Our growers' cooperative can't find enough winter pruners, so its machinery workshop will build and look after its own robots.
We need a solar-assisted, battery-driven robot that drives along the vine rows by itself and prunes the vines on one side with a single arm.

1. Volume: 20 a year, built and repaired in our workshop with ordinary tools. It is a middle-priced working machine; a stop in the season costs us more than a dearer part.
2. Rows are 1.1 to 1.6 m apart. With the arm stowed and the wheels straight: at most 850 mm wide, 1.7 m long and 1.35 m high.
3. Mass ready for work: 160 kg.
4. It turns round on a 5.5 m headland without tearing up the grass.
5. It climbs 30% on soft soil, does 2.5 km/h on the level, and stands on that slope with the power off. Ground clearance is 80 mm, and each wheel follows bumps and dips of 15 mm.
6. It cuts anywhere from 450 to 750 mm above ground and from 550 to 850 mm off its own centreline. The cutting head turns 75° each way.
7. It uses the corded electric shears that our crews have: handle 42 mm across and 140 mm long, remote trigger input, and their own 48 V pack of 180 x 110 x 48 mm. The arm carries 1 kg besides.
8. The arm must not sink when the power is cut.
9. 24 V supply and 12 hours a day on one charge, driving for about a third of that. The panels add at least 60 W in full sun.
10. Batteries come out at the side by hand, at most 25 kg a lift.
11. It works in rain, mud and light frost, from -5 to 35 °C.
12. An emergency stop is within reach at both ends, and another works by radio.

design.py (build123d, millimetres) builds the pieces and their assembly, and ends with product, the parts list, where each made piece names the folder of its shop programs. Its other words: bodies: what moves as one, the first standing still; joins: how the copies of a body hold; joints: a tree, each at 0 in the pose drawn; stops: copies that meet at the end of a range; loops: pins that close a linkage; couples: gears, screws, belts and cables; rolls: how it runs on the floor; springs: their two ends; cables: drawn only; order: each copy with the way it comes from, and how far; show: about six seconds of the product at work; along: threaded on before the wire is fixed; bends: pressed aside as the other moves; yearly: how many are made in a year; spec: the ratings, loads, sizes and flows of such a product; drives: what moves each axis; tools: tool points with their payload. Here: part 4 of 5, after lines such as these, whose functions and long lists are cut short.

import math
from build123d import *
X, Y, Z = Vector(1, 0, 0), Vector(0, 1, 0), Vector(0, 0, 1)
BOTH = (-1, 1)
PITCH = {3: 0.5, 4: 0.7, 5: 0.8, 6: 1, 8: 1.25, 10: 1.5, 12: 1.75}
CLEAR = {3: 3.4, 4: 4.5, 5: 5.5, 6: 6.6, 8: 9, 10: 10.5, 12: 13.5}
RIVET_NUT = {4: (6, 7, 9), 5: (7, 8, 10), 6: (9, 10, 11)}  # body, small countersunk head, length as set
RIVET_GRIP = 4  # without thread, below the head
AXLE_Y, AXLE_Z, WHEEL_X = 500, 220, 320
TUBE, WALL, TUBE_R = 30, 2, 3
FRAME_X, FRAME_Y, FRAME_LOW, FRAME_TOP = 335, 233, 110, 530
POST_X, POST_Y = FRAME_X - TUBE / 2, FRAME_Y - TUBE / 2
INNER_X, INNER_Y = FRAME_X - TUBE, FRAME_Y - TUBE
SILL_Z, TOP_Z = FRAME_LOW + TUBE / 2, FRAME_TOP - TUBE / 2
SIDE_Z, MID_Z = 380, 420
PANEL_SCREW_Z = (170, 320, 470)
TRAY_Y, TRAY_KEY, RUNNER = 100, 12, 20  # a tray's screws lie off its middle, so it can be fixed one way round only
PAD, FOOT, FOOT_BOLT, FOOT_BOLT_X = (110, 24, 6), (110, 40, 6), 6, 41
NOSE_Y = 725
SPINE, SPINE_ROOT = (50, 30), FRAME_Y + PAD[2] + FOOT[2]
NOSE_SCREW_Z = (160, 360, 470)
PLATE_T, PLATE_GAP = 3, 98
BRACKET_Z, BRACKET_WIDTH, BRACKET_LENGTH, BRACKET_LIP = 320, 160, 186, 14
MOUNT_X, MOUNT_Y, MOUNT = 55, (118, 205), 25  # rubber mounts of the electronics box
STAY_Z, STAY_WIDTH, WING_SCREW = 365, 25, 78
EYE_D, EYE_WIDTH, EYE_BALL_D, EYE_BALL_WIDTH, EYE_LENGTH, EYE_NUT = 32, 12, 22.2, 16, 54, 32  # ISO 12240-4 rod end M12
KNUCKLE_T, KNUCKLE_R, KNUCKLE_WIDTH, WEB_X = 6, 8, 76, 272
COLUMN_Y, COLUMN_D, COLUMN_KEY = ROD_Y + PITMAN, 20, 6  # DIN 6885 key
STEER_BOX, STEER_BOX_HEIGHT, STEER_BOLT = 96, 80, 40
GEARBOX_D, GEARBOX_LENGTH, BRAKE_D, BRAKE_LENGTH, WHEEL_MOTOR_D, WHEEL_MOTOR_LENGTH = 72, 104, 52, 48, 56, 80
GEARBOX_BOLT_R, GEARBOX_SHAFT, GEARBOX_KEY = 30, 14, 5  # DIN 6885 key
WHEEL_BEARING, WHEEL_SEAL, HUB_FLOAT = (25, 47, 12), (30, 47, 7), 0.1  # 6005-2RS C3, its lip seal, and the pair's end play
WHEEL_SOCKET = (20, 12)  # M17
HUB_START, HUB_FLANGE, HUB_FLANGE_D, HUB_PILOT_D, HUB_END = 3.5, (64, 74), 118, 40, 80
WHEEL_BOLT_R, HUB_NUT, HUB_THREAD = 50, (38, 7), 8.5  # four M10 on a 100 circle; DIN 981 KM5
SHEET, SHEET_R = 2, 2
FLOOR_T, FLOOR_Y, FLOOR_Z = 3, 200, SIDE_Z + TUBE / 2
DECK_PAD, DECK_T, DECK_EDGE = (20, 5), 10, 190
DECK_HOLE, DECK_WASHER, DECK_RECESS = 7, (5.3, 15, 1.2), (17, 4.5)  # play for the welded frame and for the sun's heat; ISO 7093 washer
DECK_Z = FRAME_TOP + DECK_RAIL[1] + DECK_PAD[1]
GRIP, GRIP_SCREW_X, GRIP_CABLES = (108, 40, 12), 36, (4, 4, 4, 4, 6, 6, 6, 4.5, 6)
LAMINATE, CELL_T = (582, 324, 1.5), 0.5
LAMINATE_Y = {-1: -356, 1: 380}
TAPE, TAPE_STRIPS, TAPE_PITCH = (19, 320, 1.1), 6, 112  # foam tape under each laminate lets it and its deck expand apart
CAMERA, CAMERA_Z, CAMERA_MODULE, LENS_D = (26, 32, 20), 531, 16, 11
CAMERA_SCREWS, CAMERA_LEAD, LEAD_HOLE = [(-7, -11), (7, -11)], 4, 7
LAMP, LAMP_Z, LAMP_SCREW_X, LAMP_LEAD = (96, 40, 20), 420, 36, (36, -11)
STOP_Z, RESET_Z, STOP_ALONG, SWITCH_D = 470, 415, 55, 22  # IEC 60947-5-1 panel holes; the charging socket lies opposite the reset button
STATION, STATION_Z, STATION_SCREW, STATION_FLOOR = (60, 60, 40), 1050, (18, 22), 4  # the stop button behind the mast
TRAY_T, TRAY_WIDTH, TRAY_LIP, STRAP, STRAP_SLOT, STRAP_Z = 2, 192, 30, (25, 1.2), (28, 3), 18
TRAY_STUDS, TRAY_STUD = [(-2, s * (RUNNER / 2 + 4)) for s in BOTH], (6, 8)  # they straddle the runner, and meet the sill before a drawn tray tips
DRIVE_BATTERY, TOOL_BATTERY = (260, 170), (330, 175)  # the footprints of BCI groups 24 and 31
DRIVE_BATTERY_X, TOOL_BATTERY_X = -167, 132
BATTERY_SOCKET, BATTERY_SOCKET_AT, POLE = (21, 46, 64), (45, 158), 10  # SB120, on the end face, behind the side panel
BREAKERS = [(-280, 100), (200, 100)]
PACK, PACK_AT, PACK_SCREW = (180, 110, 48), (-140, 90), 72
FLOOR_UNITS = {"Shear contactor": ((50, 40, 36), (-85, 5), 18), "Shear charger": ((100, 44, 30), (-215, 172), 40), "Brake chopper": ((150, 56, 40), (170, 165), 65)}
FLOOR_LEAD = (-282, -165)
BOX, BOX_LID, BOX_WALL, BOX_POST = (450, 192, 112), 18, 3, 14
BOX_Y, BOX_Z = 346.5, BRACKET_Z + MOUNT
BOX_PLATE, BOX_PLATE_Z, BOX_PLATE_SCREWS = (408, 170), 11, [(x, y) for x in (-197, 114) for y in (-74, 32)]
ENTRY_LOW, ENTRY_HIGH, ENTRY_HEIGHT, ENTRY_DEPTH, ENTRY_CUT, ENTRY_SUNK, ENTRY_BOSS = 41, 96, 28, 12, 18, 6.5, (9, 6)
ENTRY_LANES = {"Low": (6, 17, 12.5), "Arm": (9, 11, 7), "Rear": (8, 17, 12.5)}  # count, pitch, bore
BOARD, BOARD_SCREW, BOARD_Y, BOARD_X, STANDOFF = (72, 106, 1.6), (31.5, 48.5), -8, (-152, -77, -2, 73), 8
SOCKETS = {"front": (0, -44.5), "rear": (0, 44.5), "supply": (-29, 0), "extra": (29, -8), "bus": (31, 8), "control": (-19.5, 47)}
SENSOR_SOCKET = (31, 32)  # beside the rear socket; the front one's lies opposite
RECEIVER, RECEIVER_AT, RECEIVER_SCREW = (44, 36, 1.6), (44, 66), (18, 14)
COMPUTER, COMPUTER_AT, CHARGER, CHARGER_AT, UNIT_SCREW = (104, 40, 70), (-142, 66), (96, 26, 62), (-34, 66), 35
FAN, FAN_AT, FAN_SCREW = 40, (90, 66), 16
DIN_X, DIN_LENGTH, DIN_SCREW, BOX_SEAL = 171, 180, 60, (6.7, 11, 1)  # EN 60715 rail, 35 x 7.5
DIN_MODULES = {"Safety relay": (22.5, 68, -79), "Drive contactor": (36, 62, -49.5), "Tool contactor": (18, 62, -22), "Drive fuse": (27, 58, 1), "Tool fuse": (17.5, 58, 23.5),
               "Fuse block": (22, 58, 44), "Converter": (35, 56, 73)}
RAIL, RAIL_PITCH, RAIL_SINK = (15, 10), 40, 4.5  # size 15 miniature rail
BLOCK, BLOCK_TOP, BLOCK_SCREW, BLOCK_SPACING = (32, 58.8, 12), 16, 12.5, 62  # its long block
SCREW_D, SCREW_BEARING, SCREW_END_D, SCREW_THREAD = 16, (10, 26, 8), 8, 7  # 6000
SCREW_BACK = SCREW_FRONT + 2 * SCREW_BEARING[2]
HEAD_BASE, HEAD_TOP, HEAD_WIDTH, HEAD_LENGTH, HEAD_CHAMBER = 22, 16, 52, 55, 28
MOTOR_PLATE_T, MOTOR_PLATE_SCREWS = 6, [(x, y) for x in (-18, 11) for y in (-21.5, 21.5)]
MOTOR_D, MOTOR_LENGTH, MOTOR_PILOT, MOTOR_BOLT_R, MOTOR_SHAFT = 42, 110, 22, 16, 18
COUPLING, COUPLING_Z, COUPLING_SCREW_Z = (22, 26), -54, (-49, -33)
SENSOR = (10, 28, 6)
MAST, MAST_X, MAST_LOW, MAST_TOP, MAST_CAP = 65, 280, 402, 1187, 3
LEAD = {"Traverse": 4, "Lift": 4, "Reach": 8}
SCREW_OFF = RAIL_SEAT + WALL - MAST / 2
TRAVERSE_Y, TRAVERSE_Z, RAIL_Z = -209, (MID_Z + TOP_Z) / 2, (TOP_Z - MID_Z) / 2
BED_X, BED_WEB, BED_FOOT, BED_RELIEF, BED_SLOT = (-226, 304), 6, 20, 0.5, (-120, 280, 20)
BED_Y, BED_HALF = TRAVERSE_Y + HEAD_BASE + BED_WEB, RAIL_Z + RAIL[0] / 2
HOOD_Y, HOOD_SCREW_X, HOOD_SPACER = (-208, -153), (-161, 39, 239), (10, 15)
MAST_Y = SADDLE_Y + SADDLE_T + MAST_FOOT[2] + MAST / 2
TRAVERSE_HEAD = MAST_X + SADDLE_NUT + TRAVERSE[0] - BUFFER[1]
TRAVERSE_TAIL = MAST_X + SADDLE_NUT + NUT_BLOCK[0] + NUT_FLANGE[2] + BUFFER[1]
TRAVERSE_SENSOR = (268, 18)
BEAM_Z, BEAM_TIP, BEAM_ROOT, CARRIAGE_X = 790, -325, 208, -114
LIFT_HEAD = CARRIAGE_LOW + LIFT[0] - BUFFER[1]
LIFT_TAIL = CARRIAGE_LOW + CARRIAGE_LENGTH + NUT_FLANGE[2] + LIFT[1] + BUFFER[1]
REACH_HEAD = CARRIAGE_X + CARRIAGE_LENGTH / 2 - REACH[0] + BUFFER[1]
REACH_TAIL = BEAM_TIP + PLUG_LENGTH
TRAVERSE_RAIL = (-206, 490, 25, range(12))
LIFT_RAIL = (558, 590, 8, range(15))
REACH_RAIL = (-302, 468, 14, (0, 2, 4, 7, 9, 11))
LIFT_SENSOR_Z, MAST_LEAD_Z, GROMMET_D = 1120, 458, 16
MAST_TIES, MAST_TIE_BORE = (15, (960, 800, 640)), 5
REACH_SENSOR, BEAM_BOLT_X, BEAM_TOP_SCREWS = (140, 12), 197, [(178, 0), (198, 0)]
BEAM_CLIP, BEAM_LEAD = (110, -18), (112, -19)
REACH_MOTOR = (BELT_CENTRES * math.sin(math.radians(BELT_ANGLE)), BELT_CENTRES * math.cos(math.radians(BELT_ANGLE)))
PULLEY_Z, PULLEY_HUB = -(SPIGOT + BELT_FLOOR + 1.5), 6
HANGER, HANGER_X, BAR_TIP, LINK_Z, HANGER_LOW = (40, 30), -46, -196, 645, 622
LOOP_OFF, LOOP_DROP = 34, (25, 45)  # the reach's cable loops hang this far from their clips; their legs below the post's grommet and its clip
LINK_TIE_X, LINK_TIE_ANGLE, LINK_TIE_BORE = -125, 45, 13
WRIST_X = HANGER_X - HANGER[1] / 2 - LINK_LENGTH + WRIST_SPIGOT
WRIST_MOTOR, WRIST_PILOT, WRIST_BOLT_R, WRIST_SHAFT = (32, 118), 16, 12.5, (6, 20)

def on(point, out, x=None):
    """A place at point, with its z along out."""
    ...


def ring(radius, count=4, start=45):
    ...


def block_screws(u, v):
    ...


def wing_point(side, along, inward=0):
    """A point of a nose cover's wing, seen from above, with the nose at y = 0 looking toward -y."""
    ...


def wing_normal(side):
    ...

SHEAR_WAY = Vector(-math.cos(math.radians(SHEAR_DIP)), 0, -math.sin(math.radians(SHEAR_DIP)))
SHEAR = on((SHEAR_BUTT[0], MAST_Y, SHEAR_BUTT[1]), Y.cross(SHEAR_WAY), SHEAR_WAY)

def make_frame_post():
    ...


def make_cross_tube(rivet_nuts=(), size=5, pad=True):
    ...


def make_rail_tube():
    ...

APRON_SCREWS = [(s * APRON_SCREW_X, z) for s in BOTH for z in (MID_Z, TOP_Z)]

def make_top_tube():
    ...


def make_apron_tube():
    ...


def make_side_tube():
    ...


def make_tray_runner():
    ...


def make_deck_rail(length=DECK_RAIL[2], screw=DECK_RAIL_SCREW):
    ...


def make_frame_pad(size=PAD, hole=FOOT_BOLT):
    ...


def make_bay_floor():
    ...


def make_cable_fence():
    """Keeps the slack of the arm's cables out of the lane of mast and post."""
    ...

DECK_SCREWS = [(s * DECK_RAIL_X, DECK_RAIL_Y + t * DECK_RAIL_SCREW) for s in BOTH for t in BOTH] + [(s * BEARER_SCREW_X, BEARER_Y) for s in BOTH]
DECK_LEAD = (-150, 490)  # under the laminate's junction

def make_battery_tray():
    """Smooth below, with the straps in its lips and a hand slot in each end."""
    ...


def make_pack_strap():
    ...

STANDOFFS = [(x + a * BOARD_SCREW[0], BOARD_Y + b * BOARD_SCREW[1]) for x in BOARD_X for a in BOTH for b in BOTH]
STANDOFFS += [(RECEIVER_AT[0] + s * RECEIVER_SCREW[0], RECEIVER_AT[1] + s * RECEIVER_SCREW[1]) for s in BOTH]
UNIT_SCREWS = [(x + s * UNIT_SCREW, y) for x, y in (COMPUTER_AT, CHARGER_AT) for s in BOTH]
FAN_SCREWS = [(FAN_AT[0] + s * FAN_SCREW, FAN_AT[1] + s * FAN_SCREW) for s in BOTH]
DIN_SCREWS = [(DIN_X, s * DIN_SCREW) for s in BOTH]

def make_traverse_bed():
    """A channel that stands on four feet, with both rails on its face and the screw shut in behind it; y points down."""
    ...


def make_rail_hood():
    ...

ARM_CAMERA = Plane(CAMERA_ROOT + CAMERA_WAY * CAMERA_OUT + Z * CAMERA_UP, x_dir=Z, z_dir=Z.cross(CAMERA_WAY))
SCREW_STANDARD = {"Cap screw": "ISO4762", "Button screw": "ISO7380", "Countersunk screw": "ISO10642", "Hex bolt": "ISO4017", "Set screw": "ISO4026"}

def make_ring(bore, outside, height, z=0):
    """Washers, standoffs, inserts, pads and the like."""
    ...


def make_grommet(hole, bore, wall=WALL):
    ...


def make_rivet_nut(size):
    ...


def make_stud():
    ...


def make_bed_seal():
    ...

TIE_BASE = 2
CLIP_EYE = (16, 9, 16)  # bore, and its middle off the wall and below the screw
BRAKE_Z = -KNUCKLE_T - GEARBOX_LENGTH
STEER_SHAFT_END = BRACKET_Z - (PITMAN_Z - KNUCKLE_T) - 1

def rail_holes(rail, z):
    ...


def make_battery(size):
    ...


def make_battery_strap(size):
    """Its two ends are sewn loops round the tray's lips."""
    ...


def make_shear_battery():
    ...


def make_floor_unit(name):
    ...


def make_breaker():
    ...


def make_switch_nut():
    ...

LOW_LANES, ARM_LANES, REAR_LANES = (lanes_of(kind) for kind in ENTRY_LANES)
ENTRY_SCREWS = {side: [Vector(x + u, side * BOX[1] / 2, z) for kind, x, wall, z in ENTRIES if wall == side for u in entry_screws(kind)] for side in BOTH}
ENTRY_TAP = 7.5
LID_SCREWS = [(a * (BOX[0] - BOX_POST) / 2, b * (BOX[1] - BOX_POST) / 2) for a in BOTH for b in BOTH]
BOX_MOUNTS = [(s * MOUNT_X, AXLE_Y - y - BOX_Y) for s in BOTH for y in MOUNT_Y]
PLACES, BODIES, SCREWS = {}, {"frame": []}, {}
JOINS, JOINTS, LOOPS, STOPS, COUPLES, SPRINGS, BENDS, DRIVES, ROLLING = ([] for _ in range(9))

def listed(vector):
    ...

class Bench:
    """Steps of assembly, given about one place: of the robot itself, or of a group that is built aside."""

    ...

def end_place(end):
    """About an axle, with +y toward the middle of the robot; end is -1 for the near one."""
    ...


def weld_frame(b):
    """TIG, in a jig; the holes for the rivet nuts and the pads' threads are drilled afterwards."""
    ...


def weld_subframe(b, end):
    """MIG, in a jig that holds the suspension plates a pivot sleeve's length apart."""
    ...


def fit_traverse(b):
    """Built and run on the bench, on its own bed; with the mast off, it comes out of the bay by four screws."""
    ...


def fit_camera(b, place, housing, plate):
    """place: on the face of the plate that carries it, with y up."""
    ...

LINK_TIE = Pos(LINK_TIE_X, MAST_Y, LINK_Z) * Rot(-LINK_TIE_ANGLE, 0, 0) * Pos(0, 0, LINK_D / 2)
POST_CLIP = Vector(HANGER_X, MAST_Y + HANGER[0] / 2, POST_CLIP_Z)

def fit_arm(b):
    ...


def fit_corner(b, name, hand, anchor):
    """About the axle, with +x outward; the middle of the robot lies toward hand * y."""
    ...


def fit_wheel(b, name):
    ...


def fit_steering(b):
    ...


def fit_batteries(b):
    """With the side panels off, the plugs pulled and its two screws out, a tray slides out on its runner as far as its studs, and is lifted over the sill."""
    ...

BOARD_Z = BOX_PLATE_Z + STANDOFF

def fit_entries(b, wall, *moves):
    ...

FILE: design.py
def fit_box(b):
    e = b.aside("electronics box", Pos(0, BOX_Y, BOX_Z))
    e.put("Box", Location())
    e.put("Rubber mount", [Pos(*p, -MOUNT) for p in BOX_MOUNTS], Z * -10)
    e.put("Sealing washer", [Pos(*p, BOX_WALL) for p in BOX_MOUNTS], Z * (BOX[2] + 10))
    e.screws("Button screw", 6, 10, [(*p, BOX_WALL + BOX_SEAL[2]) for p in BOX_MOUNTS], Z, travel=BOX[2] + 10)
    p = e.aside("box plate", Pos(0, 0, BOX_PLATE_Z))
    plate = p.put("Box plate", Location())
    p.put("Standoff", [Pos(*spot, 0) for spot in STANDOFFS + FAN_SCREWS], Z * -15, press=plate)
    p.put("Controller board", [Pos(x, BOARD_Y, STANDOFF) for x in BOARD_X], Z * 20)
    p.put("Receiver", Pos(*RECEIVER_AT, STANDOFF), Z * 20)
    p.screws("Button screw", 3, 6, [(*spot, STANDOFF + BOARD[2]) for spot in STANDOFFS], Z)
    p.put("Computer", Pos(*COMPUTER_AT, SHEET), Z * 20)
    p.put("Charge controller", Pos(*CHARGER_AT, SHEET), Z * 20)
    p.screws("Button screw", 4, 8, [(*spot, 0) for spot in UNIT_SCREWS], -Z)
    p.put("Fan", Pos(*FAN_AT, STANDOFF), Z * 20)
    p.screws("Cap screw", 3, 16, [(*spot, STANDOFF + 10) for spot in FAN_SCREWS], Z)
    rail = p.put("DIN rail", Pos(DIN_X, 0, SHEET), Z * 20)
    p.screws("Button screw", 4, 10, [(*spot, SHEET + 1) for spot in DIN_SCREWS], Z)
    p.put("Lock nut M4", [on((*spot, 0), -Z) for spot in DIN_SCREWS], Z * -15)
    for module, (_, _, y) in DIN_MODULES.items():
        p.put(module, Pos(DIN_X, y, SHEET), Y * (DIN_LENGTH / 2 + 25 - y), clamp=rail)
    e.take(p, Z * (BOX[2] + 5))
    e.screws("Button screw", 4, 8, [(*spot, BOX_PLATE_Z + SHEET) for spot in BOX_PLATE_SCREWS], Z, travel=BOX[2])
    fit_entries(e, -1, Y * -15)
    e.put("Box lid", on((0, 0, BOX[2] + BOX_LID), -Z, X), Z * 10)
    e.screws("Cap screw", 4, 20, [(*spot, BOX[2] + BOX_LID - 6) for spot in LID_SCREWS], Z)
    b.take(e, Z * (BRACKET_LIP + 1), X * 600)
    b.screws("Button screw", 6, 10, [(x, BOX_Y + y, BRACKET_Z - PLATE_T) for x, y in BOX_MOUNTS], -Z, travel=260)
    within(b, e.at, fit_entries, 1, Y * 150, X * 500)


NOSE_FITTINGS = [("Stop button", s, STOP_Z) for s in BOTH]
TAIL_FITTINGS = NOSE_FITTINGS + [("Reset button", -1, RESET_Z), ("Charging socket", 1, RESET_Z)]


def fit_end_cover(b, end):
    nose = AXLE_Y - NOSE_Y
    c = b.aside("tail cover" if end > 0 else "nose cover", Pos(0, nose, 0))
    cover = c.put("Tail cover" if end > 0 else "Nose cover", Location())
    fit_camera(c, on((0, -SHEET, CAMERA_Z), -Y, X), "Camera housing", cover)
    if end > 0:
        c.put("Lamp", on((0, -SHEET, LAMP_Z), -Y, X), Y * -10)
        c.screws("Button screw", 4, 8, [(s * LAMP_SCREW_X, 0, LAMP_Z + 8) for s in BOTH], Y)
    for piece, s, z in (TAIL_FITTINGS if end > 0 else NOSE_FITTINGS):
        c.put(piece, on(wing_point(s, STOP_ALONG) + Z * z, wing_normal(s)), wing_normal(s) * 50)
        c.put("Switch nut", on(wing_point(s, STOP_ALONG, SHEET) + Z * z, -wing_normal(s)), wing_normal(s) * -42, Y * 80)
    b.take(c, Y * -130)
    b.screws("Button screw", 5, 12, [(0, nose - SHEET, z) for z in NOSE_SCREW_Z], -Y)
    for s in BOTH:
        b.screws("Button screw", 5, 12, [wing_point(s, WING_SCREW) + Vector(0, nose, STAY_Z)], wing_normal(s))


def fit_deck(b, end):
    d = b.aside("deck", Pos(0, 0, DECK_Z) * Rot(0, 0, 90 - 90 * end))
    thick = DECK_T if end < 0 else SHEET
    d.put("Deck pad", [Pos(*p, -DECK_PAD[1]) for p in DECK_SCREWS], Z * 10)
    deck = d.put("Near deck" if end < 0 else "Far deck", Location(), Z * (20 if end < 0 else 170))
    seat = thick - DECK_RECESS[1] if end < 0 else thick
    d.put("Deck washer", [Pos(*p, seat) for p in DECK_SCREWS], Z * 10)
    d.screws("Button screw", 5, 25 if end < 0 else 20, [(*p, seat + DECK_WASHER[2]) for p in DECK_SCREWS], Z)
    if end > 0:
        d.screws("Button screw", 5, 12, [(x, INNER_Y - SHEET, z - DECK_Z) for x, z in APRON_SCREWS], -Y)
    y = abs(LAMINATE_Y[end])
    tapes = d.put("Laminate tape", [Pos((k - (TAPE_STRIPS - 1) / 2) * TAPE_PITCH, y, thick) for k in range(TAPE_STRIPS)], Z * 10, glue=deck)
    bed = thick + TAPE[2]
    backing, _ = d.unit([("Solar backing", Pos(0, y, bed), None), ("Solar cells", Pos(0, y, bed + LAMINATE[2]), None)], Z * 20)
    JOINS.extend([backing, tape, "glue"] for tape in tapes)
    b.steps.extend(d.steps)


def within(b, at, fit, *words):
    """Steps of b that are given about another place."""
    part = b.aside(b.name, at)
    fit(part, *words)
    b.steps.extend(part.steps)


ENDS, SIDES = {-1: "near", 1: "far"}, {-1: "left", 1: "right"}
CORNERS = [(f"{ENDS[end]} {SIDES[side]}", end, side, Pos(0, end * AXLE_Y, 0) * Rot(0, 0, 90 - 90 * side)) for end in BOTH for side in BOTH]
ANTENNA, ANTENNA_Y = (44, 44, 14), -600  # under the plastic deck


def build_robot():
    b = Bench("robot")
    weld_frame(b)
    fit_batteries(b)
    fit_traverse(b)
    spines = {}
    for end in BOTH:
        place = on((0, end * FRAME_Y + max(end, 0) * SHEET, 0), -Y, X)
        bulkhead = b.put(f"{ENDS[end].capitalize()} bulkhead", place, Y * (20 * end))
        if end < 0:
            b.put("Window grommet", place, Y * -10, snap=bulkhead)
        b.screws("Button screw", 5, 12, [(s * POST_X, end * (FRAME_Y + SHEET), z) for s in BOTH for z in PANEL_SCREW_Z], Y * end)
        subframe = b.aside(f"{ENDS[end]} subframe", end_place(end))
        spines[end] = weld_subframe(subframe, end)
        b.take(subframe, Y * (40 * end))
        for s in BOTH:
            b.screws("Cap screw", FOOT_BOLT, 16, [(s * FOOT_BOLT_X, end * SPINE_ROOT, z) for z in (SILL_Z, TOP_Z)], Y * end, then=X * (350 * s))
    within(b, end_place(-1), fit_steering)
    for name, end, side, at in CORNERS:
        within(b, at, fit_corner, name, -end * side, "pitman" if end < 0 else "frame")
    fit_box(b)
    b.put("Cord grip", on((0, INNER_Y, MID_Z), -Y, X), Y * -20)
    b.screws("Button screw", 5, 25, [(s * GRIP_SCREW_X, INNER_Y - GRIP[2], MID_Z) for s in BOTH], -Y)
    b.put("Antenna", Pos(0, ANTENNA_Y, FRAME_TOP), Z * 20, magnet=spines[-1])
    for end in BOTH:
        within(b, end_place(end), fit_end_cover, end)
    for name, _, _, at in CORNERS:
        within(b, at, fit_wheel, name)
    fit_arm(b)
    for side, piece in zip(BOTH, ("Open side panel", "Closed side panel")):
        b.put(piece, on((side * FRAME_X, 0, 0), X * side, Y * side), X * (20 * side))
        b.screws("Button screw", 5, 12, [(side * (FRAME_X + SHEET), s * POST_Y, z) for s in BOTH for z in PANEL_SCREW_Z], X * side)
    for end in BOTH:
        fit_deck(b, end)
    return b.steps


ORDER = build_robot()


# Electrics
# Drive rail, 25.6 V: two 12 V 70 Ah batteries in series, breaker 60 A, fuse 50 A, contactor 63 A in the plus lead, 10 mm2; 44 A on a 40% slope, 78 A for seconds.
#   Board 1: near wheels (10 A, 18 A peak each, with Hall encoders); steering (2 A, 3.6 A peak, absolute encoder) on its extra bridge.
#   Board 2: far wheels, likewise; the lamp (0.25 A) on its extra bridge. Wheel cables: 6 x 0.75 mm2, two to a phase, and 7 x 0.22 mm2 for brake and encoder.
#   Brake chopper, on the boards' side of the contactor: from 31 V it burns what a full or frozen battery refuses, 250 W down a 40% slope; fuse 20 A, 2 x 1.5 mm2.
# Tool rail, 25.6 V: two 12 V 100 Ah batteries in series, breaker 60 A, 10 mm2, fuse 20 A, contactor 25 A; 10 A rated, 20 A for seconds. The banks share their minus.
#   Board 3: traverse (3 A, 6 A peak) and lift (brushless, 3.2 A, 6.4 A peak); the fan (0.04 A) on its extra bridge.
#   Board 4: reach (3 A, 6 A peak) and wrist (1 A, 1.5 A peak); the shears' trigger and the wrist's absolute encoder on its extra socket.
#   Arm cables: 3 x 0.5 mm2 and 7 x 0.14 mm2 for the encoder and for the home sensor, whose lead joins them at the motor. Each channel limits its current by a shunt.
#   The lift's cable has an eighth thin core, for its brake, which board 3 opens only while the lift moves and the tool rail is live.
#   Homing draws the arm in: the lift goes up to its sensor, then reach and traverse go right to theirs.
# Control rail, 25.6 V, fuse 3 A, ahead of the drive contactor: the boards' logic and encoders, which so keep their count through a stop, and the converter.
#   Converter, 12 V 2 A and 5 V 1 A: computer (0.8 A), three USB cameras (0.2 A each), receiver, RS-485 to the boards.
# Safety rail, 25.6 V, fuse 5 A, ahead of the drive contactor: the safety relay and, through its contacts, the three contactors' coils and the boards' brake feed.
#   That feed alone supplies the wheels' four brakes (0.5 A each), the lift's (0.2 A) and the home sensors, through a 1.1 A resettable fuse for each socket; the motors can't feed it.
# Shear rail, 48 V: the shears' own battery and controller, shear contactor, 2 x 1.5 mm2; 6 A, 12 A peak. The shear charger fills it from the tool bank, fuse 5 A.
# Solar: two laminates, 6 V each, 2 x 2.5 mm2, to the charge controller, and from it to each bank, ahead of its contactor.
# Charging: the socket on the tail takes the two mains chargers, 29.2 V 15 A each, 4 x 2.5 mm2, through a 20 A fuse to each bank: 5 h and 7 h from empty.
# Stop: the button on the mast, the two on the nose, the two on the tail and the radio stop each open the safety relay. It drops the drive, tool and shear contactors and the brake feed,
#   so the brakes fall in whatever the processors do; these read the feed and stop their bridges. Only the reset button closes the relay again.

CABLES = []
BEND = 3.2  # radius, in diameters


def cable(d, *stretches, finish="black rubber"):
    """Each stretch is a body and the corners of the way along it; between two stretches the cable hangs free."""
    through = []
    for body, *corners in stretches:
        points = [Vector(p) for p in corners]
        ways = [(b - a).normalized() for a, b in zip(points, points[1:])]
        stops = [(points[0], ways[0])]
        for corner, before, after in zip(points[1:], ways, ways[1:]):
            back = BEND * d * math.tan(math.radians(before.get_angle(after)) / 2)
            stops += [(corner - before * back, before), (corner + after * back, after)]
        stops.append((points[-1], ways[-1]))
        through += [[body, listed(p), listed(way)] for k, (p, way) in enumerate(stops) if k == 0 or (p - stops[k - 1][0]).length > 0.5]
    CABLES.append({"d": d, "finish": finish, "through": through})


def in_box(x, y, z):
    return Vector(x, BOX_Y + y, BOX_Z + z)


def socket(board, name):
    return in_box(BOARD_X[board - 1] + SOCKETS[name][0], BOARD_Y + SOCKETS[name][1], BOARD_Z + BOARD[2])


def terminal(module, side=0, along=0):
    _, height, y = DIN_MODULES[module]
    return in_box(DIN_X + 32 * side + along, y, BOX_PLATE_Z + SHEET + height - 18 * abs(side))


def port(unit, at, along):
    return in_box(at[0] + along, at[1], BOX_PLATE_Z + SHEET + unit[2])


def over(point, lane):
    return Vector(point.X, point.Y, BOX_Z + lane)


def inside(entry, end, lane=ENTRY_HIGH):
    """From just inside a cable entry, along its lane, and down to its terminal."""
    wall, inward = in_box(*entry), Y * (-1 if entry.Y > 0 else 1)
    turn = wall + inward * 33
    return [turn, *([over(turn, lane)] if lane != entry.Z else []), over(end, lane), end]


def link(d, a, b, lane, finish="black rubber"):
    cable(d, ("frame", a, over(a, lane), over(b, lane), b), finish=finish)


LOW_Z, HIGH_Z, NEAR_Y = BOX_Z + ENTRY_LOW, BOX_Z + ENTRY_HIGH, -FRAME_Y - 16


def under_floor(number, end, lane, x=None):
    """Between the batteries and the bay's floor to a low entry; from x in the near bulkhead's window."""
    entry = LOW_LANES[number]
    return [*([] if x is None else [(x, 60 - FRAME_Y, LOW_Z)]), (entry.X, INNER_Y - 25, LOW_Z), *inside(entry, end, lane)]


def over_floor(number, end, y=INNER_Y - 40):
    """Through the cord grip to the arm's entry."""
    return [(ARM_LANES[number].X, y, HIGH_Z), *inside(ARM_LANES[number], end)]


def from_tail(number, end):
    return [(REAR_LANES[number].X, AXLE_Y + 85, HIGH_Z), *inside(REAR_LANES[number], end)]


def on_unit(name, x=0, y=0, z=0):
    """A point of a unit on the bay's floor, in shares of its half length, its half width and its height."""
    size, at, _ = FLOOR_UNITS[name]
    return Vector(at[0] + x * size[0] / 2, at[1] + y * size[1] / 2, FLOOR_Z + FLOOR_T + z * size[2])


def wire_batteries():
    for number, (bank, size, middle, side, lanes) in enumerate((("Drive", DRIVE_BATTERY, DRIVE_BATTERY_X, -1, (0, 1)), ("Tool", TOOL_BATTERY, TOOL_BATTERY_X, 1, (11, 10)))):
        fuse, contactor = f"{bank} fuse", f"{bank} contactor"
        x, z = middle + side * (size[0] + BATTERY_SOCKET[0]) / 2, FRAME_LOW + TUBE + TRAY_T + BATTERY_SOCKET_AT[1]
        minus, near, far, plus = (Vector(x, tray * TRAY_Y + side * BATTERY_SOCKET_AT[0] + pole * POLE, z) for tray in BOTH for pole in BOTH)
        breaker, lane, rise = Vector(*BREAKERS[number], FLOOR_Z + FLOOR_T - 22), 104 + 8 * number, Z * 58
        cable(7, ("frame", near, near + Z * 30, far + Z * 30, far))
        cable(7, ("frame", plus, plus + rise, breaker + X * (6 * side)), finish="red rubber")
        way = [breaker + Vector(-10 * side, 4, 6), (LOW_LANES[lanes[0]].X, breaker.Y + 10, LOW_Z)]
        cable(7, ("frame", *way, *under_floor(lanes[0], terminal(fuse, -1), lane)), finish="red rubber")
        way = [(side * 220, minus.Y, LOW_Z - 12), (LOW_LANES[lanes[1]].X, 60, LOW_Z - 6)]
        cable(7, ("frame", minus, minus + rise, *way, *under_floor(lanes[1], terminal(contactor), lane + 8)))
        link(5.5, terminal(fuse, 1), terminal(contactor, 1), 80, "red rubber")
        for board in (2 * number + 1, 2 * number + 2):
            link(7, terminal(contactor, -1), socket(board, "supply"), 84)
        link(4, port(CHARGER, CHARGER_AT, 24 + 12 * number), terminal(fuse), 100, "red rubber")
        link(4, port(CHARGER, CHARGER_AT, -12 - 12 * number), terminal(contactor, along=-10), 106)
        link(2.5, terminal("Safety relay", along=-12), terminal(contactor, along=16), 92)
        link(4, terminal(fuse, 1, 4), terminal("Fuse block", 1, -5 * side), 76 + 8 * number, "red rubber")
    link(4, terminal("Drive contactor", -1, -5), terminal("Fuse block", -1, -5), 92, "red rubber")
    link(4, terminal("Drive contactor", along=-18), terminal("Tool contactor", along=-18), 88)


def wire_box():
    link(3, terminal("Fuse block", along=14), terminal("Converter", along=14), 84, "red rubber")
    link(3, terminal("Drive contactor", along=8), terminal("Converter", along=8), 90)
    link(3, terminal("Fuse block", along=19), terminal("Safety relay", along=19), 98, "red rubber")
    link(3, terminal("Drive contactor", 1, 5), terminal("Safety relay", 1), 80)
    link(3, terminal("Fuse block", -1), socket(4, "control") + X * 2.5, 104, "red rubber")
    link(3, terminal("Safety relay", -1), socket(4, "control"), 108, "red rubber")
    link(3, terminal("Converter"), port(COMPUTER, COMPUTER_AT, 44), 110)
    link(3, in_box(*RECEIVER_AT, BOARD_Z + RECEIVER[2] + 2.4), port(COMPUTER, COMPUTER_AT, 34), 104)
    link(2.5, in_box(FAN_AT[0], FAN_AT[1] - FAN / 2 + 1, BOARD_Z + 10), socket(3, "extra"), 60)
    link(3, port(COMPUTER, COMPUTER_AT, -44), socket(1, "bus"), 98)
    for board in (1, 2, 3):
        link(3, socket(board, "bus"), socket(board + 1, "bus"), 50)
        link(4, socket(board, "control"), socket(board + 1, "control"), 66)
    link(2.5, socket(4, "rear") - X * 4, socket(4, "extra") + Y * 3, 58)  # the wrist's absolute encoder
    for board, x in enumerate(BOARD_X, 1):  # the cores for sensors and brake branch off each motor's cable at its plug
        for side, name in zip(BOTH, ("front", "rear")):
            link(3, socket(board, name) + X * (5 * side), in_box(x + side * SENSOR_SOCKET[0], BOARD_Y + side * SENSOR_SOCKET[1], BOARD_Z + BOARD[2]), 52)


def wire_ends():
    outlet = WEB_X + KNUCKLE_T + BRAKE_Z - BRAKE_LENGTH / 2
    for name, end, side, _ in CORNERS:
        plug = Vector(side * outlet, end * AXLE_Y + BRAKE_D / 2 + WHEEL_SOCKET[1], AXLE_Z)
        drive_end, place = (f"{name} knuckle", plug, plug + Y * 20), "front" if side > 0 else "rear"
        if end < 0:
            x = side * 54
            cable(10, drive_end, ("frame", (x, NEAR_Y - 10, AXLE_Z + 30), (x, NEAR_Y - 4, LOW_Z - 6), *under_floor(3 if side < 0 else 8, socket(1, place), 108, x)))
        else:
            cable(10, drive_end, ("frame", (side * 48, AXLE_Y + 85, BRACKET_Z + 20), *from_tail(1 if side < 0 else 6, socket(2, place))))
    plug = Vector(-32, COLUMN_Y - AXLE_Y + STEER_BOX / 2, LOW_Z)
    cable(6, ("frame", plug, *under_floor(4, socket(1, "extra"), 86, plug.X)))

    lead, behind, duct = CAMERA_Z + CAMERA_LEAD, NOSE_Y + SHEET + CAMERA[2] - 13, 452
    camera = lambda end, z: [(0, end * behind, lead), (0, end * (NOSE_Y - 22), lead), (40, end * (NOSE_Y - 22), lead), (40, end * (NOSE_Y - 22), z), (40, end * (NOSE_Y - 60), z)]
    down = lambda x: [(x, NEAR_Y, duct), (x, NEAR_Y, LOW_Z)]
    cable(4, ("frame", *camera(-1, duct), *down(-12), *under_floor(5, port(COMPUTER, COMPUTER_AT, 22), 116, -12)))
    cable(4, ("frame", *camera(1, HIGH_Z), *from_tail(4, port(COMPUTER, COMPUTER_AT, 10))))
    antenna = Vector(ANTENNA[0] / 2, ANTENNA_Y, FRAME_TOP + 6)
    cable(4, ("frame", antenna, antenna + X * 26, (antenna.X + 26, ANTENNA_Y, duct), *down(6), *under_floor(6, in_box(RECEIVER_AT[0] - 5, RECEIVER_AT[1], BOARD_Z + RECEIVER[2] + 2.4), 70, 6)))
    x, y, z = -DECK_LEAD[0], DECK_LEAD[1], DECK_Z - 20
    cable(6, ("frame", (x, -y, DECK_Z + DECK_T + TAPE[2]), (x, -y, z), (x, NEAR_Y - 40, z), (x, NEAR_Y - 40, duct), *down(24), *under_floor(7, port(CHARGER, CHARGER_AT, 2), 108, 24)))
    cable(6, ("frame", (-x, y, DECK_Z + SHEET + TAPE[2]), (-x, y, z), (-x, AXLE_Y + 85, z), (-x, AXLE_Y + 85, HIGH_Z), *from_tail(0, port(CHARGER, CHARGER_AT, 14))))
    lamp = Vector(-LAMP_LEAD[0], NOSE_Y + SHEET, LAMP_Z + LAMP_LEAD[1])
    cable(4, ("frame", lamp, lamp - Y * 50, *from_tail(2, socket(2, "extra"))))
    back = lambda s, z, far=58, end=1: [(end_place(end) * Pos(wing_point(s, STOP_ALONG, deep) + Vector(0, AXLE_Y - NOSE_Y, z))).position for deep in (40, far)]
    cable(4.5, ("frame", *back(1, STOP_Z + 4), *back(-1, STOP_Z + 4)[::-1]))
    cable(4.5, ("frame", *back(1, STOP_Z + 4, end=-1), *back(-1, STOP_Z + 4, end=-1)[::-1]))
    x, z = 64, STOP_Z - 8  # through the suspension plates' windows, and beside the right wheel's cable
    cable(4.5, ("frame", *back(1, z, end=-1), (x, ANTENNA_Y - 10, z), (x, NEAR_Y, z), (x, NEAR_Y, LOW_Z), *under_floor(9, terminal("Safety relay", along=-18), 100, x)))
    cable(4.5, ("frame", *back(-1, STOP_Z - 4), *from_tail(5, terminal("Safety relay", along=8))))
    cable(4, ("frame", *back(-1, RESET_Z), *from_tail(7, terminal("Safety relay", along=2))))
    fuses = terminal("Fuse block", along=-14)
    cable(10, ("frame", *back(1, RESET_Z, 66), *from_tail(3, fuses)[:-2], over(fuses, 108), fuses))
    link(4, terminal("Fuse block", along=-20), terminal("Drive contactor", along=-4), 100)  # the charging lead's minus cores


def wire_arm():
    """What lies in loops on the bay's floor, behind the fence, is the slack for the arm's whole range; it is drawn as fast to the floor"""
    floor = FLOOR_Z + FLOOR_T + 5
    cap = MOTOR_D / 2 - 2
    x = TRAVERSE_HEAD - HEAD_LENGTH - MOTOR_PLATE_T - MOTOR_LENGTH + 7
    y = FLOOR_LEAD[1]
    cable(6, ("frame", (x, TRAVERSE_Y + cap, TRAVERSE_Z), (x, y, TRAVERSE_Z), (x, y, LOW_Z - 14), *under_floor(2, socket(3, "front"), 88)))
    sensor = Vector(TRAVERSE_SENSOR[0] - SENSOR[1] / 2, BED_Y - BED_WEB - SENSOR[2] / 2, TRAVERSE_Z - TRAVERSE_SENSOR[1])
    axis, corner = Vector(x, TRAVERSE_Y, TRAVERSE_Z), Vector(x, sensor.Y, TRAVERSE_Z - RAIL_Z + RAIL[0] / 2 + 4)
    cable(3, ("frame", sensor, sensor - X * 12, (sensor.X - 45, corner.Y, corner.Z), corner, axis + (corner - axis).normalized() * cap))

    x, wall = MAST_X - SCREW_OFF, MAST_Y + MAST / 2
    cable(6, ("mast", (x, MAST_Y + MOTOR_D / 2, MAST_LEAD_Z), (x, wall + 30, MAST_LEAD_Z)),
          ("frame", (x, 10, floor + 22), (x, 55, floor), (ARM_LANES[6].X, 55, floor), (ARM_LANES[6].X, 110, floor), *over_floor(6, socket(3, "rear"))))
    y, z, x, top = wall - WALL - 2.2, MAST_LEAD_Z - 18, MAST_X + MAST / 2 - 7, LIFT_SENSOR_Z - SENSOR[1] / 2
    axis = Vector(MAST_X - SCREW_OFF, MAST_Y, z)
    cable(2.5, ("mast", (MAST_X, y, top), (MAST_X, y, top - 12), (x, y, top - 20), (x, y, z), axis + (Vector(x, y, z) - axis).normalized() * (cap + 1.5)))  # stuck into the tube's corner
    x, y = MAST_X + MAST_TIES[0], wall + TIE_BASE + MAST_TIE_BORE / 2 + 0.2
    cable(4.5, ("mast", (x, y, STATION_Z - STATION[1] / 2), (x, y, MAST_TIES[1][-1] - 15)),
          ("frame", (x + 20, -20, floor + 60), (x + 20, 20, floor), (x + 20, 66, floor), (ARM_LANES[7].X, 66, floor), (ARM_LANES[7].X, 110, floor), *over_floor(7, terminal("Safety relay", along=13))))

    motor = Vector(BEAM_ROOT - MOTOR_LENGTH, MAST_Y + REACH_MOTOR[1], BEAM_Z - SCREW_OFF + REACH_MOTOR[0])
    cable(6, ("beam", motor, motor - X * 45, motor - X * 45 - Z * 70),
          ("frame", (60, -25, floor + 70), (60, -25, floor), (240, -25, floor), (240, 25, floor), (ARM_LANES[5].X, 25, floor), (ARM_LANES[5].X, 110, floor), *over_floor(5, socket(4, "front"))))
    x, y, z, top = BEAM_LEAD[0], MAST_Y + BEAM_LEAD[1], BEAM_Z + REACH_SENSOR[1] + 2.5, BEAM_Z + MAST / 2 + 11
    cable(2.5, ("beam", (REACH_SENSOR[0] - SENSOR[1] / 2, MAST_Y - MAST / 2 + WALL + 3, z), (x, y, z + 6), (x, y, top), (x - 6, motor.Y, top), (x - 6, motor.Y, motor.Z + cap)))

    # From the wrist along the link to the post, in a loop for the reach to the clip on the beam, and in open loops down behind the fence
    in_clip = lambda screw: screw + Vector(0, CLIP_EYE[1], -CLIP_EYE[2])
    eye, post_eye = in_clip(Vector(BEAM_CLIP[0], wall, BEAM_Z + BEAM_CLIP[1])), in_clip(POST_CLIP)
    tie = (LINK_TIE * Pos(0, 0, TIE_BASE + LINK_TIE_BORE / 2 + 0.2)).position
    hang = lambda point, drop: (point + X * LOOP_OFF, point + X * LOOP_OFF - Z * drop)
    along_link = lambda off: ("hanger", tie + off - X * 12, tie + off + X * 22, post_eye + off - X * 22, *hang(post_eye + off + X * off.Z, LOOP_DROP[1]))
    tail, camera = (SHEAR * Pos(-26, 0, 0)).position, SHEAR * Location(ARM_CAMERA)
    lead = [(camera * Pos(0, CAMERA_LEAD, z)).position for z in (CAMERA[2] - 13, -25)]
    plug = on_unit("Shear contactor", 1, -0.5, 0.4)
    to_grip = lambda lane, end, y: [(ARM_LANES[lane].X, y, floor + 8), (ARM_LANES[lane].X, 110, floor + 8), *over_floor(lane, end)]
    for k, (d, start, off, end) in enumerate((
        (6, [("hanger", (WRIST_X + WRIST_MOTOR[1], MAST_Y, LINK_Z), *hang(Vector(HANGER_X + HANGER[1] / 2, MAST_Y, LINK_Z), LOOP_DROP[0]))], Vector(0, -3.5, -3),
         to_grip(4, socket(4, "rear"), 45)),
        (4, [("wrist", *lead), ("hanger", (-205, MAST_Y + 40, 598), (-185, MAST_Y + 38, 598)), along_link(Vector(0, 2.5, -2.5))], Vector(0, -1.5, 4.5),
         to_grip(3, port(COMPUTER, COMPUTER_AT, -2), 36)),
        (7, [("wrist", tail, tail - SHEAR_WAY * 50, tail - SHEAR_WAY * 50 + Vector(28, 30, 0)), along_link(Vector(0, -1.7, 1.7))], Vector(0, 3.3, -1.5),
         [(60, 27, floor + 8), (-10, plug.Y, plug.Z), plug]),
    )):
        clip, x, turn = eye + off, eye.X + 36 + 10 * k, 295 - 10 * k
        rise, low = clip - X * (LOOP_OFF + off.Z), start[-1][-1].Z
        cable(d, *start, ("beam", (rise.X, rise.Y + 20, low), rise, (x, clip.Y, clip.Z), (x, clip.Y, clip.Z - 50)),
              ("frame", (x, 9 * k - 42, floor + 80), (x, 9 * k - 42, floor + 8), (turn, 9 * k - 42, floor + 8), (turn, 45 - 9 * k, floor + 8), *end))

    # The shears' supply, and the brake chopper
    top = FLOOR_Z + FLOOR_T + PACK[2]
    out, contactor = Vector(PACK_AT[0] + 70, PACK_AT[1] - 15, top), on_unit("Shear contactor", 0.6, 0, 1)
    link(7, out, contactor, top + 30 - BOX_Z)
    link(4, on_unit("Shear charger", 0, 0.3, 1), Vector(PACK_AT[0] - 75, PACK_AT[1] + 35, top), top + 20 - BOX_Z)
    feed = on_unit("Shear charger", 1, -0.5, 0.7)
    cable(4, ("frame", feed, feed + X * 30, *over_floor(0, terminal("Fuse block", along=-4), feed.Y)))
    trigger = Vector(PACK_AT[0] + PACK[0] / 2, PACK_AT[1] + 20, top - 14)
    cable(4, ("frame", trigger, (ARM_LANES[1].X, trigger.Y, trigger.Z), *over_floor(1, socket(4, "extra"))))
    coil = on_unit("Shear contactor", 1, 0.5, 0.8)
    cable(4, ("frame", coil, (ARM_LANES[2].X, coil.Y, coil.Z), *over_floor(2, terminal("Safety relay", along=-6))))
    chopper = on_unit("Brake chopper", -1, -0.5, 0.8)
    cable(6, ("frame", chopper, chopper - X * 15, *over_floor(8, terminal("Fuse block", along=5), chopper.Y)))


for wire in (wire_batteries, wire_box, wire_ends, wire_arm):
    wire()


def made(name, material, finish, folder=None):
    return {name: {"folder": folder or name.lower().replace(" ", "_"), "material": material, "finish": finish}}


def bought(name, what, finish=None, grams=None, material=None, threads=(), **words):
    words |= {"finish": finish, "grams": grams, "material": material, "threads": list(threads)}
    return {name: {"bought": what, **{key: value for key, value in words.items() if value}}}


def thread(d, spots, way, length, pitch=None, male=False):
    return [{"male": male, "d": d, "pitch": pitch or PITCH[d], "from": listed(spot), "to": listed(Vector(spot) + way * length)} for spot in spots]


STAINLESS, STEEL, SHEET_ALLOY, ALLOY = "stainless steel 304", "mild steel S235", "aluminium 5052-H32", "aluminium 6061-T6"
MADE = [
    (STAINLESS, "stainless steel", ["Frame post", "Cross tube", "Rail tube", "Apron tube", "Top tube", "Side tube", "Tray runner", "Deck rail", "Frame pad", "Mast", "Mast foot",
                                    "Beam", "Hanger bar", "Hanger post", "Camera plate"]),
    (STAINLESS, "polished stainless steel", ["Link tube"]),
    ("stainless steel 303", "polished stainless steel", ["Pivot sleeve", "Eye sleeve", "Damper spacer", "Hub spacer", "Track rod", "Wrist housing"]),
    ("alloy steel 42CrMo4", "zinc steel", ["Wrist spindle"]),
    (STEEL, "black paint", ["Spine", "Spine foot", "Nose post", "Deck bearer", "Suspension plate", "Pivot web", "Nose tie", "End bracket", "Bracket prop", "Wing stay", "Toe plate", "Wishbone bar", "Wishbone leg",
                            "Wishbone block", "Damper lug", "Ball boss", "Right knuckle", "Left knuckle", "Pitman arm", "Pitman hub", "Pitman boss"]),
    ("steel C45", "zinc steel", ["Hub"]),
    (SHEET_ALLOY, "white paint", ["Near bulkhead", "Far bulkhead", "Closed side panel", "Open side panel", "Bay floor", "Far deck"]),
    (SHEET_ALLOY, "black paint", ["Nose cover", "Tail cover"]),
    (SHEET_ALLOY, "aluminium", ["Battery tray", "Pack strap", "Cable fence", "Rail hood", "Box plate", "Shear cap"]),
    (ALLOY, "aluminium", ["Hub housing", "Traverse bed", "Drive head", "Lift head", "Motor plate", "Tail block", "End plug", "Carriage", "Nut block", "Saddle", "Beam head", "Beam flange", "Wrist collar"]),
    ("ASA", "#f6f6f3 plastic", ["Near deck"]),
    ("acetal (POM)", "black plastic", ["Slot shoe"]),
    ("PA12", "#f6f6f3 plastic", ["Camera housing"]),
    ("PA12", "black plastic", ["Cradle"]),
    ("FR4", "green", ["Controller board"]),
]
WHEEL_DRIVE = "geared brushless motor 24 V 220 W 2700 rpm 75:1, IP65, with spring-applied brake, Hall encoder and keyed socket"
STEERING_DRIVE = "worm-geared DC motor 24 V 60 W 1500:1, IP65, with absolute encoder and keyed plug"
SCREW_DRIVE = "geared DC motor 24 V 60 W 4:1, IP65, with encoder and keyed plug"
LIFT_DRIVE = "geared flat brushless motor 24 V 70 W 6:1, IP65, with spring-applied brake 0.1 N m, encoder and keyed plug"
WRIST_DRIVE = "geared DC motor 24 V 20 W 246:1, with encoder, absolute encoder on its output, and keyed plug"
SHEARS = "electric pruning shears with brushless motor 48 V 300 W, corded, with remote trigger input"

DAMPER = "coil-over damper 205 mm, 30 mm stroke, spring 20 N/mm, set by its ring nut to 450 N at ride height"
ROD_END, WHEEL, ENCLOSURE = "rod end M12, ISO 12240-4, of heat-treated 42CrMo4", "wheel 9 inch with knobby tyre 440 x 120", "IP67 enclosure 450 x 192 x 130, of aluminium, cut out to order"
BALL_JOINT, STOP_STATION = "spherical plain bearing 12 x 26 x 16, ISO 12240-1 series K, PTFE-lined", "emergency stop station 60 x 60, two NC contacts, IP66"
SOLAR = "solar laminate 50 W, 10 cells"
LEAD_SCREWS = {axis: (LEAD[axis], span) for axis, span in zip(LEAD, (TRAVERSE_TAIL - TRAVERSE_HEAD, LIFT_TAIL - LIFT_HEAD, REACH_HEAD - REACH_TAIL))}
COUPLED_END, PULLEY_END = -39, PULLEY_Z - 12

PIECES = {}
for entry in [
    *[made(name, material, finish) for material, finish, names in MADE for name in names],
    made("Arm camera housing", "PA12", "black plastic", "camera_housing"),
    *[bought(name, f"{SCREW_STANDARD[kind]} M{d}x{length}", "stainless steel", material=STAINLESS) for name, (kind, d, length) in SCREWS.items()],
    bought("Tapping screw", "TAPPING 2.9x9.5", "stainless steel"),
    bought("Lock nut M10", "ISO7040 M10", "stainless steel"),
    bought("Lock nut M5", "ISO7040 M5", "stainless steel"),
    bought("Lock nut M4", "ISO10511 M4", "stainless steel"),
    bought("Jam nut", "ISO4035 M12", "stainless steel"),
    bought("Screw lock nut", "self-locking bearing nut M10x1", "blackened steel", 6, "steel", thread(10, [(0, 0, 0)], Z, 6.5, 1)),
    *[bought(f"Rivet nut M{d}", f"blind rivet nut M{d}, small countersunk head, knurled", "stainless steel", d * d / 16, STAINLESS, thread(d, [(0, 0, -RIVET_GRIP)], -Z, length - RIVET_GRIP))
      for d, (_, _, length) in RIVET_NUT.items()],
    bought("Wheel washer", "wedge-locking washer pair 10.7 x 16.6 x 2.5", "zinc steel", 2.3, "steel"),
    bought("Deck washer", "large washer ISO 7093, 5.3 x 15 x 1.2", "stainless steel", 1.5, STAINLESS),
    bought("Hanger washer", "large washer ISO 7093, 6.4 x 18 x 1.6", "stainless steel", 2.8, STAINLESS),
    bought("Sealing washer", "bonded sealing washer 6.7 x 11 x 1", "stainless steel", 0.4, STAINLESS),
    bought("Hub cap", "rubber-covered steel end cover 22 x 7", "black rubber", 5, "rubber NBR"),
    bought("Standoff", "STANDOFF M3x8"),
    bought("Threaded insert", "INSERT M4x8"),
    bought("Buffer", "FOOT 8x3", "black rubber"),
    *[bought(f"{kind} cable entry", f"split cable entry frame for {count} leads with plugs, IP67, with gasket, sealing inserts and strain relief", "black plastic", 9 * count, "PA6-GF30")
      for kind, (count, _, _) in ENTRY_LANES.items()],
    bought("Tray stud", f"STUD M{TRAY_STUD[0]}x{TRAY_STUD[1]}", "stainless steel"),
    bought("Motor washer", "ISO7089 M3", "stainless steel"),
    bought("Hood spacer", "spacer 5.5 x 10 x 15", "aluminium", 2, "aluminium"),
    *[bought(f"{use} bearing {part} ring", f"BEARING {number}") for use, number in (("Wheel", 6005), ("Screw", 6000), ("Wrist", 6002)) for part in ("inner", "outer")],
    bought("Wheel seal", "shaft lip seal 30 x 47 x 7", "black rubber", 12, "rubber NBR"),
    bought("Wrist seal", "shaft lip seal 15 x 32 x 5", "black rubber", 5, "rubber NBR"),
    bought("Wrist circlip", "circlip DIN 472 32 x 1.2", "blackened steel", 2, "spring steel", flexible=True),
    bought("Screw circlip", "circlip DIN 472 26 x 1.2", "blackened steel", 1.6, "spring steel", flexible=True),
    bought("Hub nut", "bearing lock nut KM5, self-locking", "zinc steel", 28, "steel", thread(25, [(0, 0, 0)], Z, HUB_NUT[1], 1.5)),
    bought("Wheel key", "parallel key DIN 6885 A 5 x 5 x 32", "steel", 6, "steel"),
    bought("Steering key", "parallel key DIN 6885 A 6 x 6 x 32", "steel", 9, "steel"),
    bought("Pitman washer", "shaft end washer 8.4 x 30 x 5", "stainless steel", 25, STAINLESS),
    bought("Bush", "flanged sintered bronze bush 14 x 18 x 18", "bronze", 16, "sintered bronze"),
    bought("Rod end", ROD_END, "zinc steel", 65, "steel", thread(12, [(-EYE_LENGTH, 0, 0)], X, 33, male=True)),
    bought("Rod end ball", ROD_END, "chrome", 25, "steel"),
    bought("Ball joint ring", BALL_JOINT, "steel", 20, "steel"),
    bought("Ball joint ball", BALL_JOINT, "chrome", 25, "steel"),
    bought("Ball joint circlip", "circlip DIN 472 26 x 1.2", "blackened steel", 1.6, "spring steel", flexible=True),
    bought("Damper body", DAMPER, "black paint", 350, "steel"),
    bought("Damper rod", DAMPER, "black paint", 200, "steel"),
    bought("Damper spring", DAMPER, "black paint", 210, "spring steel"),
    bought("Tyre", WHEEL, "black rubber", 3200, "rubber NR"),
    bought("Rim", WHEEL, "chrome", 1700, "steel"),
    bought("Wheel gearbox", WHEEL_DRIVE, "#33322c paint", 1900, "steel", thread(5, [(*p, -KNUCKLE_T) for p in ring(GEARBOX_BOLT_R)], -Z, 11)),
    bought("Wheel gearbox shaft", WHEEL_DRIVE, "steel", 90, "steel"),
    bought("Wheel brake", WHEEL_DRIVE, "#74746e paint", 350, "aluminium"),
    bought("Wheel motor", WHEEL_DRIVE, "black paint", 850, "steel"),
    bought("Steering gearmotor", STEERING_DRIVE, "black paint", 3200, "aluminium", thread(8, [(a * STEER_BOLT, b * STEER_BOLT, 0) for a in BOTH for b in BOTH], Z, 16)),
    bought("Steering shaft", STEERING_DRIVE, "steel", 350, "steel", thread(8, [(0, 0, STEER_SHAFT_END)], -Z, 19)),
    bought("Traverse rail", f"miniature linear rail size 15 x {TRAVERSE_RAIL[1]}, stainless", "steel", TRAVERSE_RAIL[1], "stainless steel 420"),
    *[bought(f"{axis} rail", f"miniature linear rail size 15 x {rail[1]}, stainless, tapped M4 from below", "steel", rail[1], "stainless steel 420", thread(4, rail_holes(rail, 0), Z, RAIL[1]))
      for axis, rail in (("Lift", LIFT_RAIL), ("Reach", REACH_RAIL))],
    bought("Rail block", "miniature linear ball guide block, size 15, long", "steel", 92, "stainless steel 420", thread(3, [(*p, BLOCK_TOP) for p in block_screws(0, 0)], -Z, 4.5)),
    *[bought(f"{axis} screw", f"lead screw Tr16x{lead} x {span:.0f} with machined ends and bronze nut", "steel", round(1.25 * span + 30), "stainless steel 303",
             thread(10, [(0, 0, -SCREW_BACK - SCREW_THREAD)], Z, SCREW_THREAD + 1, 1, male=True)) for axis, (lead, span) in LEAD_SCREWS.items()],
    *[bought(f"{axis} nut", f"lead screw Tr16x{lead} x {span:.0f} with machined ends and bronze nut", "bronze", 90, "phosphor bronze") for axis, (lead, span) in LEAD_SCREWS.items()],
    bought("Screw motor", SCREW_DRIVE, "black paint", 650, "steel", thread(3, [(*p, 0) for p in ring(MOTOR_BOLT_R)], -Z, 7)),
    bought("Screw motor shaft", SCREW_DRIVE, "steel", 15, "steel"),
    bought("Lift motor", LIFT_DRIVE, "black paint", 560, "steel", thread(3, [(*p, 0) for p in ring(MOTOR_BOLT_R)], -Z, 7)),
    bought("Lift motor shaft", LIFT_DRIVE, "steel", 15, "steel"),
    bought("Coupling", "jaw coupling 22 x 26, bores 8", "aluminium", 22, "aluminium", thread(4, [(COUPLING[0] / 2, 0, z - COUPLING_Z) for z in COUPLING_SCREW_Z], -X, 7)),
    bought("Pulley", "timing pulley 3GT, 24 teeth, bore 8", "aluminium", 12, "aluminium", thread(3, [(9, 0, PULLEY_HUB / 2)], -X, 5)),
    bought("Belt", "timing belt 192-3GT-6", "black rubber", 4, "rubber CR"),
    bought("Home sensor", "inductive proximity sensor 24 V, NPN, 4 mm on all metals, flat, IP67", "black plastic", 8, "PBT-GF30", thread(4, [(0, 0, 0)], Z, SENSOR[2])),
    bought("Mast cap", "end cap for 65 x 65 x 2 tube", "black plastic", 17, "LDPE"),
    bought("Bar cap", "end cap for 40 x 30 x 2 tube", "black plastic", 6, "LDPE"),
    bought("Grommet", "rubber grommet for a 16 mm hole", "black rubber", 1, "rubber EPDM"),
    bought("Floor grommet", "rubber grommet for a 16 mm hole in 3 mm sheet", "black rubber", 1, "rubber EPDM"),
    bought("Window grommet", "rubber grommet strip for 2 mm sheet", "black rubber", 7, "rubber EPDM"),
    bought("Plate grommet", "rubber grommet strip for 3 mm sheet", "black rubber", 13, "rubber EPDM"),
    bought("Cord grip", "split strain relief block for nine cables, with rubber inserts", "black plastic", 45, "PA6"),
    bought("Slot seal", "self-adhesive split lip seal 54 x 1.5", "dark grey rubber", 50, "rubber EPDM"),
    bought("Bed seal", "self-adhesive split lip seal 32 x 1.5", "dark grey rubber", 22, "rubber EPDM"),
    bought("Mast tie", "self-adhesive cable tie mount, with its tie", "black plastic", 1, "PA6"),
    bought("Link tie", "self-adhesive cable tie saddle for tube, with its tie", "black plastic", 2, "PA6"),
    bought("Small grommet", "rubber grommet for a 7 mm hole", "black rubber", 0.3, "rubber EPDM"),
    bought("Cable clip", "cable clip 16 mm", "black plastic", 2, "PA6"),
    bought("Wrist motor", WRIST_DRIVE, "black paint", 370, "steel", thread(3, [(*p, 0) for p in ring(WRIST_BOLT_R)], -Z, 7)),
    bought("Wrist motor shaft", WRIST_DRIVE, "steel", 8, "steel"),
    bought("Shear handle", SHEARS, "black plastic", 620, "PA6-GF30"),
    bought("Shear head", SHEARS, "#8a1f1a paint", 110, "aluminium"),
    bought("Shear hook", SHEARS, "blackened steel", 90, "tool steel O1"),
    bought("Shear blade", SHEARS, "blackened steel", 40, "tool steel O1"),
    bought("Shear battery", "lithium battery 48 V 5 Ah of the shears, with their controller, BMS protection and thermistor", "black plastic", 1800, "PC-ABS"),
    bought("Cap liner", "self-adhesive rubber strip 30 x 2", "black rubber", 8, "rubber EPDM"),
    bought("Deck pad", "spacer washer 5.5 x 20 x 5", "black plastic", 2, "PA6"),
    bought("Laminate tape", "double-sided acrylic foam tape 19 x 1.1", "#f6f6f3 plastic", 5, "foam"),
    bought("Solar backing", SOLAR, "#f6f6f3 plastic", 380, "PET"),
    bought("Solar cells", SOLAR, "#1b2645 plastic", 120, "glass"),
    bought("Drive battery", "LiFePO4 battery 12 V 70 Ah, sealed to IP65, with booted two-pole socket in the red keying, BMS protection and thermistor", "dark grey plastic", 8500, "ABS"),
    bought("Tool battery", "LiFePO4 battery 12 V 100 Ah, sealed to IP65, with booted two-pole socket in the blue keying, BMS protection and thermistor", "dark grey plastic", 12000, "ABS"),
    *[bought(f"{bank} battery strap", "lashing strap 25 mm with cam buckle", "black fabric", 50, "fabric", flexible=True) for bank in ("Drive", "Tool")],
    bought("Breaker", "battery isolator switch with 60 A circuit breaker, 32 V, IP67, with booted studs", "red plastic", 90, "PA6-GF30", thread(SWITCH_D, [(0, 0, 0)], -Z, 22, 1.5, male=True)),
    bought("Stop button", "emergency stop button 22 mm, two NC contacts, IP67", "red plastic", 60, "PA6-GF30", thread(SWITCH_D, [(0, 0, 0)], -Z, 40, 1.5, male=True)),
    bought("Stop station", STOP_STATION, "yellow plastic", 110, "PC"),
    bought("Station button", STOP_STATION, "red plastic", 30, "PA6-GF30"),
    bought("Reset button", "push button 22 mm, one NO contact, IP67", "blue plastic", 35, "PA6-GF30", thread(SWITCH_D, [(0, 0, 0)], -Z, 40, 1.5, male=True)),
    bought("Charging socket", "keyed panel socket 22 mm, four poles, 30 A, IP67, with cap", "black plastic", 40, "PA6-GF30", thread(SWITCH_D, [(0, 0, 0)], -Z, 40, 1.5, male=True)),
    *[bought(name, what, finish, grams, material, thread(4, [(s * FLOOR_UNITS[name][2], 0, 0) for s in BOTH], Z, 8)) for name, what, finish, grams, material in (
        ("Shear contactor", "sealed DC contactor 60 V 30 A, coil 24 V, IP67", "black plastic", 130, "PBT-GF30"),
        ("Shear charger", "DC-DC battery charger 24 V to 48 V, 1.5 A, IP67", "aluminium", 240, "aluminium"),
        ("Brake chopper", "brake chopper for 24 V drives, on at 31 V, with its resistor and thermal cut-out, 12 A, IP65", "aluminium", 550, "aluminium"))],
    bought("Switch nut", "panel nut M22x1.5", "black plastic", 3, "PA6-GF30", thread(SWITCH_D, [(0, 0, 0)], Z, 5, 1.5)),
    bought("Camera", "USB camera module 5 V 1 W, sealed lens", "black plastic", 12, "PC"),
    bought("Lamp", "LED work lamp 24 V 6 W, IP67", "light grey plastic", 150, "aluminium", thread(4, [(s * LAMP_SCREW_X, 8, 0) for s in BOTH], Z, 8)),
    bought("Antenna", "GNSS patch antenna with magnet foot", "black plastic", 60, "ABS"),
    bought("Box", ENCLOSURE, "light grey paint", 1900, "aluminium", [*thread(4, [(*p, BOX_PLATE_Z) for p in BOX_PLATE_SCREWS], -Z, 8), *thread(4, [(*p, BOX[2]) for p in LID_SCREWS], -Z, 12),
                                                                     *thread(4, ENTRY_SCREWS[-1], Y, ENTRY_TAP), *thread(4, ENTRY_SCREWS[1], -Y, ENTRY_TAP)]),
    bought("Box lid", "lid with foamed seal for the IP67 enclosure", "light grey plastic", 420, "PC"),  # of plastic, for the radio stop
    bought("Rubber mount", "anti-vibration mount 25 x 25, M6 female", "black rubber", 25, "rubber NR", [*thread(6, [(0, 0, 0)], Z, 9), *thread(6, [(0, 0, MOUNT)], -Z, 9)]),
    bought("Computer", "fanless embedded computer 12 V 10 W", "black paint", 350, "aluminium", thread(4, [(s * UNIT_SCREW, 0, 0) for s in BOTH], Z, 8)),
    bought("Charge controller", "MPPT solar boost charge controller 24 V 5 A, two inputs, two fused outputs", "blue paint", 250, "aluminium", thread(4, [(s * UNIT_SCREW, 0, 0) for s in BOTH], Z, 8)),
    bought("Receiver", "GNSS positioning module with gyroscope, 5 V 0.3 W", "green plastic", 12, "FR4"),
    bought("Fan", "fan 40 x 10, 24 V 1 W", "black plastic", 15, "PBT-GF30"),
    bought("DIN rail", "DIN rail 35 x 7.5, EN 60715", "zinc steel", 50, "steel"),
    bought("Safety relay", "dual-channel safety relay 24 V with radio stop receiver, monitored reset and four 6 A contacts, DIN rail clip", "yellow plastic", 160, "PA6"),
    bought("Drive contactor", "DC contactor 63 A with a through terminal for minus, coil 24 V, DIN rail clip", "light grey plastic", 240, "PA6"),
    bought("Tool contactor", "DC contactor 25 A with a through terminal for minus, coil 24 V, DIN rail clip", "light grey plastic", 130, "PA6"),
    bought("Drive fuse", "fuse holder with 14 x 51 fuse 50 A, DIN rail clip", "light grey plastic", 100, "PA6"),
    bought("Tool fuse", "fuse holder with 10 x 38 fuse 20 A, DIN rail clip", "light grey plastic", 60, "PA6"),
    bought("Fuse block", "fuse block with six blade fuses, 3 A to 20 A, DIN rail clip", "light grey plastic", 70, "PA6"),
    bought("Converter", "DC-DC converter 24 V to 12 V and 5 V, 30 W, with 3 A input fuse, DIN rail clip", "dark grey plastic", 120, "PC"),
]:
    PIECES |= entry

PIECES["Hub"]["threads"] = thread(WHEEL_BEARING[0], [(0, 0, HUB_START)], Z, HUB_THREAD, 1.5, male=True)


def copies(name, piece):
    return [place * piece for place in PLACES[name]]


if __name__ == "__main__":
    assembly = Compound(children=[
        *copies("Cross tube", make_cross_tube()),  # Cross tube
        *copies("Frame post", make_frame_post()),  # Frame post
        *copies("Rail tube", make_rail_tube()),  # Rail tube
        *copies("Side tube", make_side_tube()),  # Side tube
        *copies("Tray runner", make_tray_runner()),  # Tray runner
        *copies("Frame pad", make_frame_pad()),  # Frame pad
        *copies("Deck rail", make_deck_rail()),  # Deck rail
        *copies("Apron tube", make_apron_tube()),  # Apron tube
        *copies("Top tube", make_top_tube()),  # Top tube
        *copies("Rivet nut M4", make_rivet_nut(4)),  # Rivet nut M4
        *copies("Rivet nut M5", make_rivet_nut(5)),  # Rivet nut M5
        *copies("Rivet nut M6", make_rivet_nut(6)),  # Rivet nut M6
        *copies("Battery tray", make_battery_tray()),  # Battery tray
        *copies("Tray stud", make_stud()),  # Tray stud
        *copies("Drive battery", make_battery(DRIVE_BATTERY)),  # Drive battery
        *copies("Drive battery strap", make_battery_strap(DRIVE_BATTERY)),  # Drive battery strap
        *copies("Tool battery", make_battery(TOOL_BATTERY)),  # Tool battery
        *copies("Tool battery strap", make_battery_strap(TOOL_BATTERY)),  # Tool battery strap
        *copies("Bay floor", make_bay_floor()),  # Bay floor
        *copies("Floor grommet", make_grommet(GROMMET_D, 12, FLOOR_T)),  # Floor grommet
        *copies("Breaker", make_breaker()),  # Breaker
        *copies("Switch nut", make_switch_nut()),  # Switch nut
        *copies("Shear battery", make_shear_battery()),  # Shear battery
        *copies("Pack strap", make_pack_strap()),  # Pack strap
        *copies("Shear contactor", make_floor_unit("Shear contactor")),  # Shear contactor
        *copies("Shear charger", make_floor_unit("Shear charger")),  # Shear charger
        *copies("Brake chopper", make_floor_unit("Brake chopper")),  # Brake chopper
        *copies("Cable fence", make_cable_fence()),  # Cable fence
        *copies("Traverse bed", make_traverse_bed()),  # Traverse bed
        *copies("Bed seal", make_bed_seal()),  # Bed seal
        *copies("Hood spacer", make_ring(CLEAR[5], *HOOD_SPACER)),  # Hood spacer
        *copies("Rail hood", make_rail_hood()),  # Rail hood
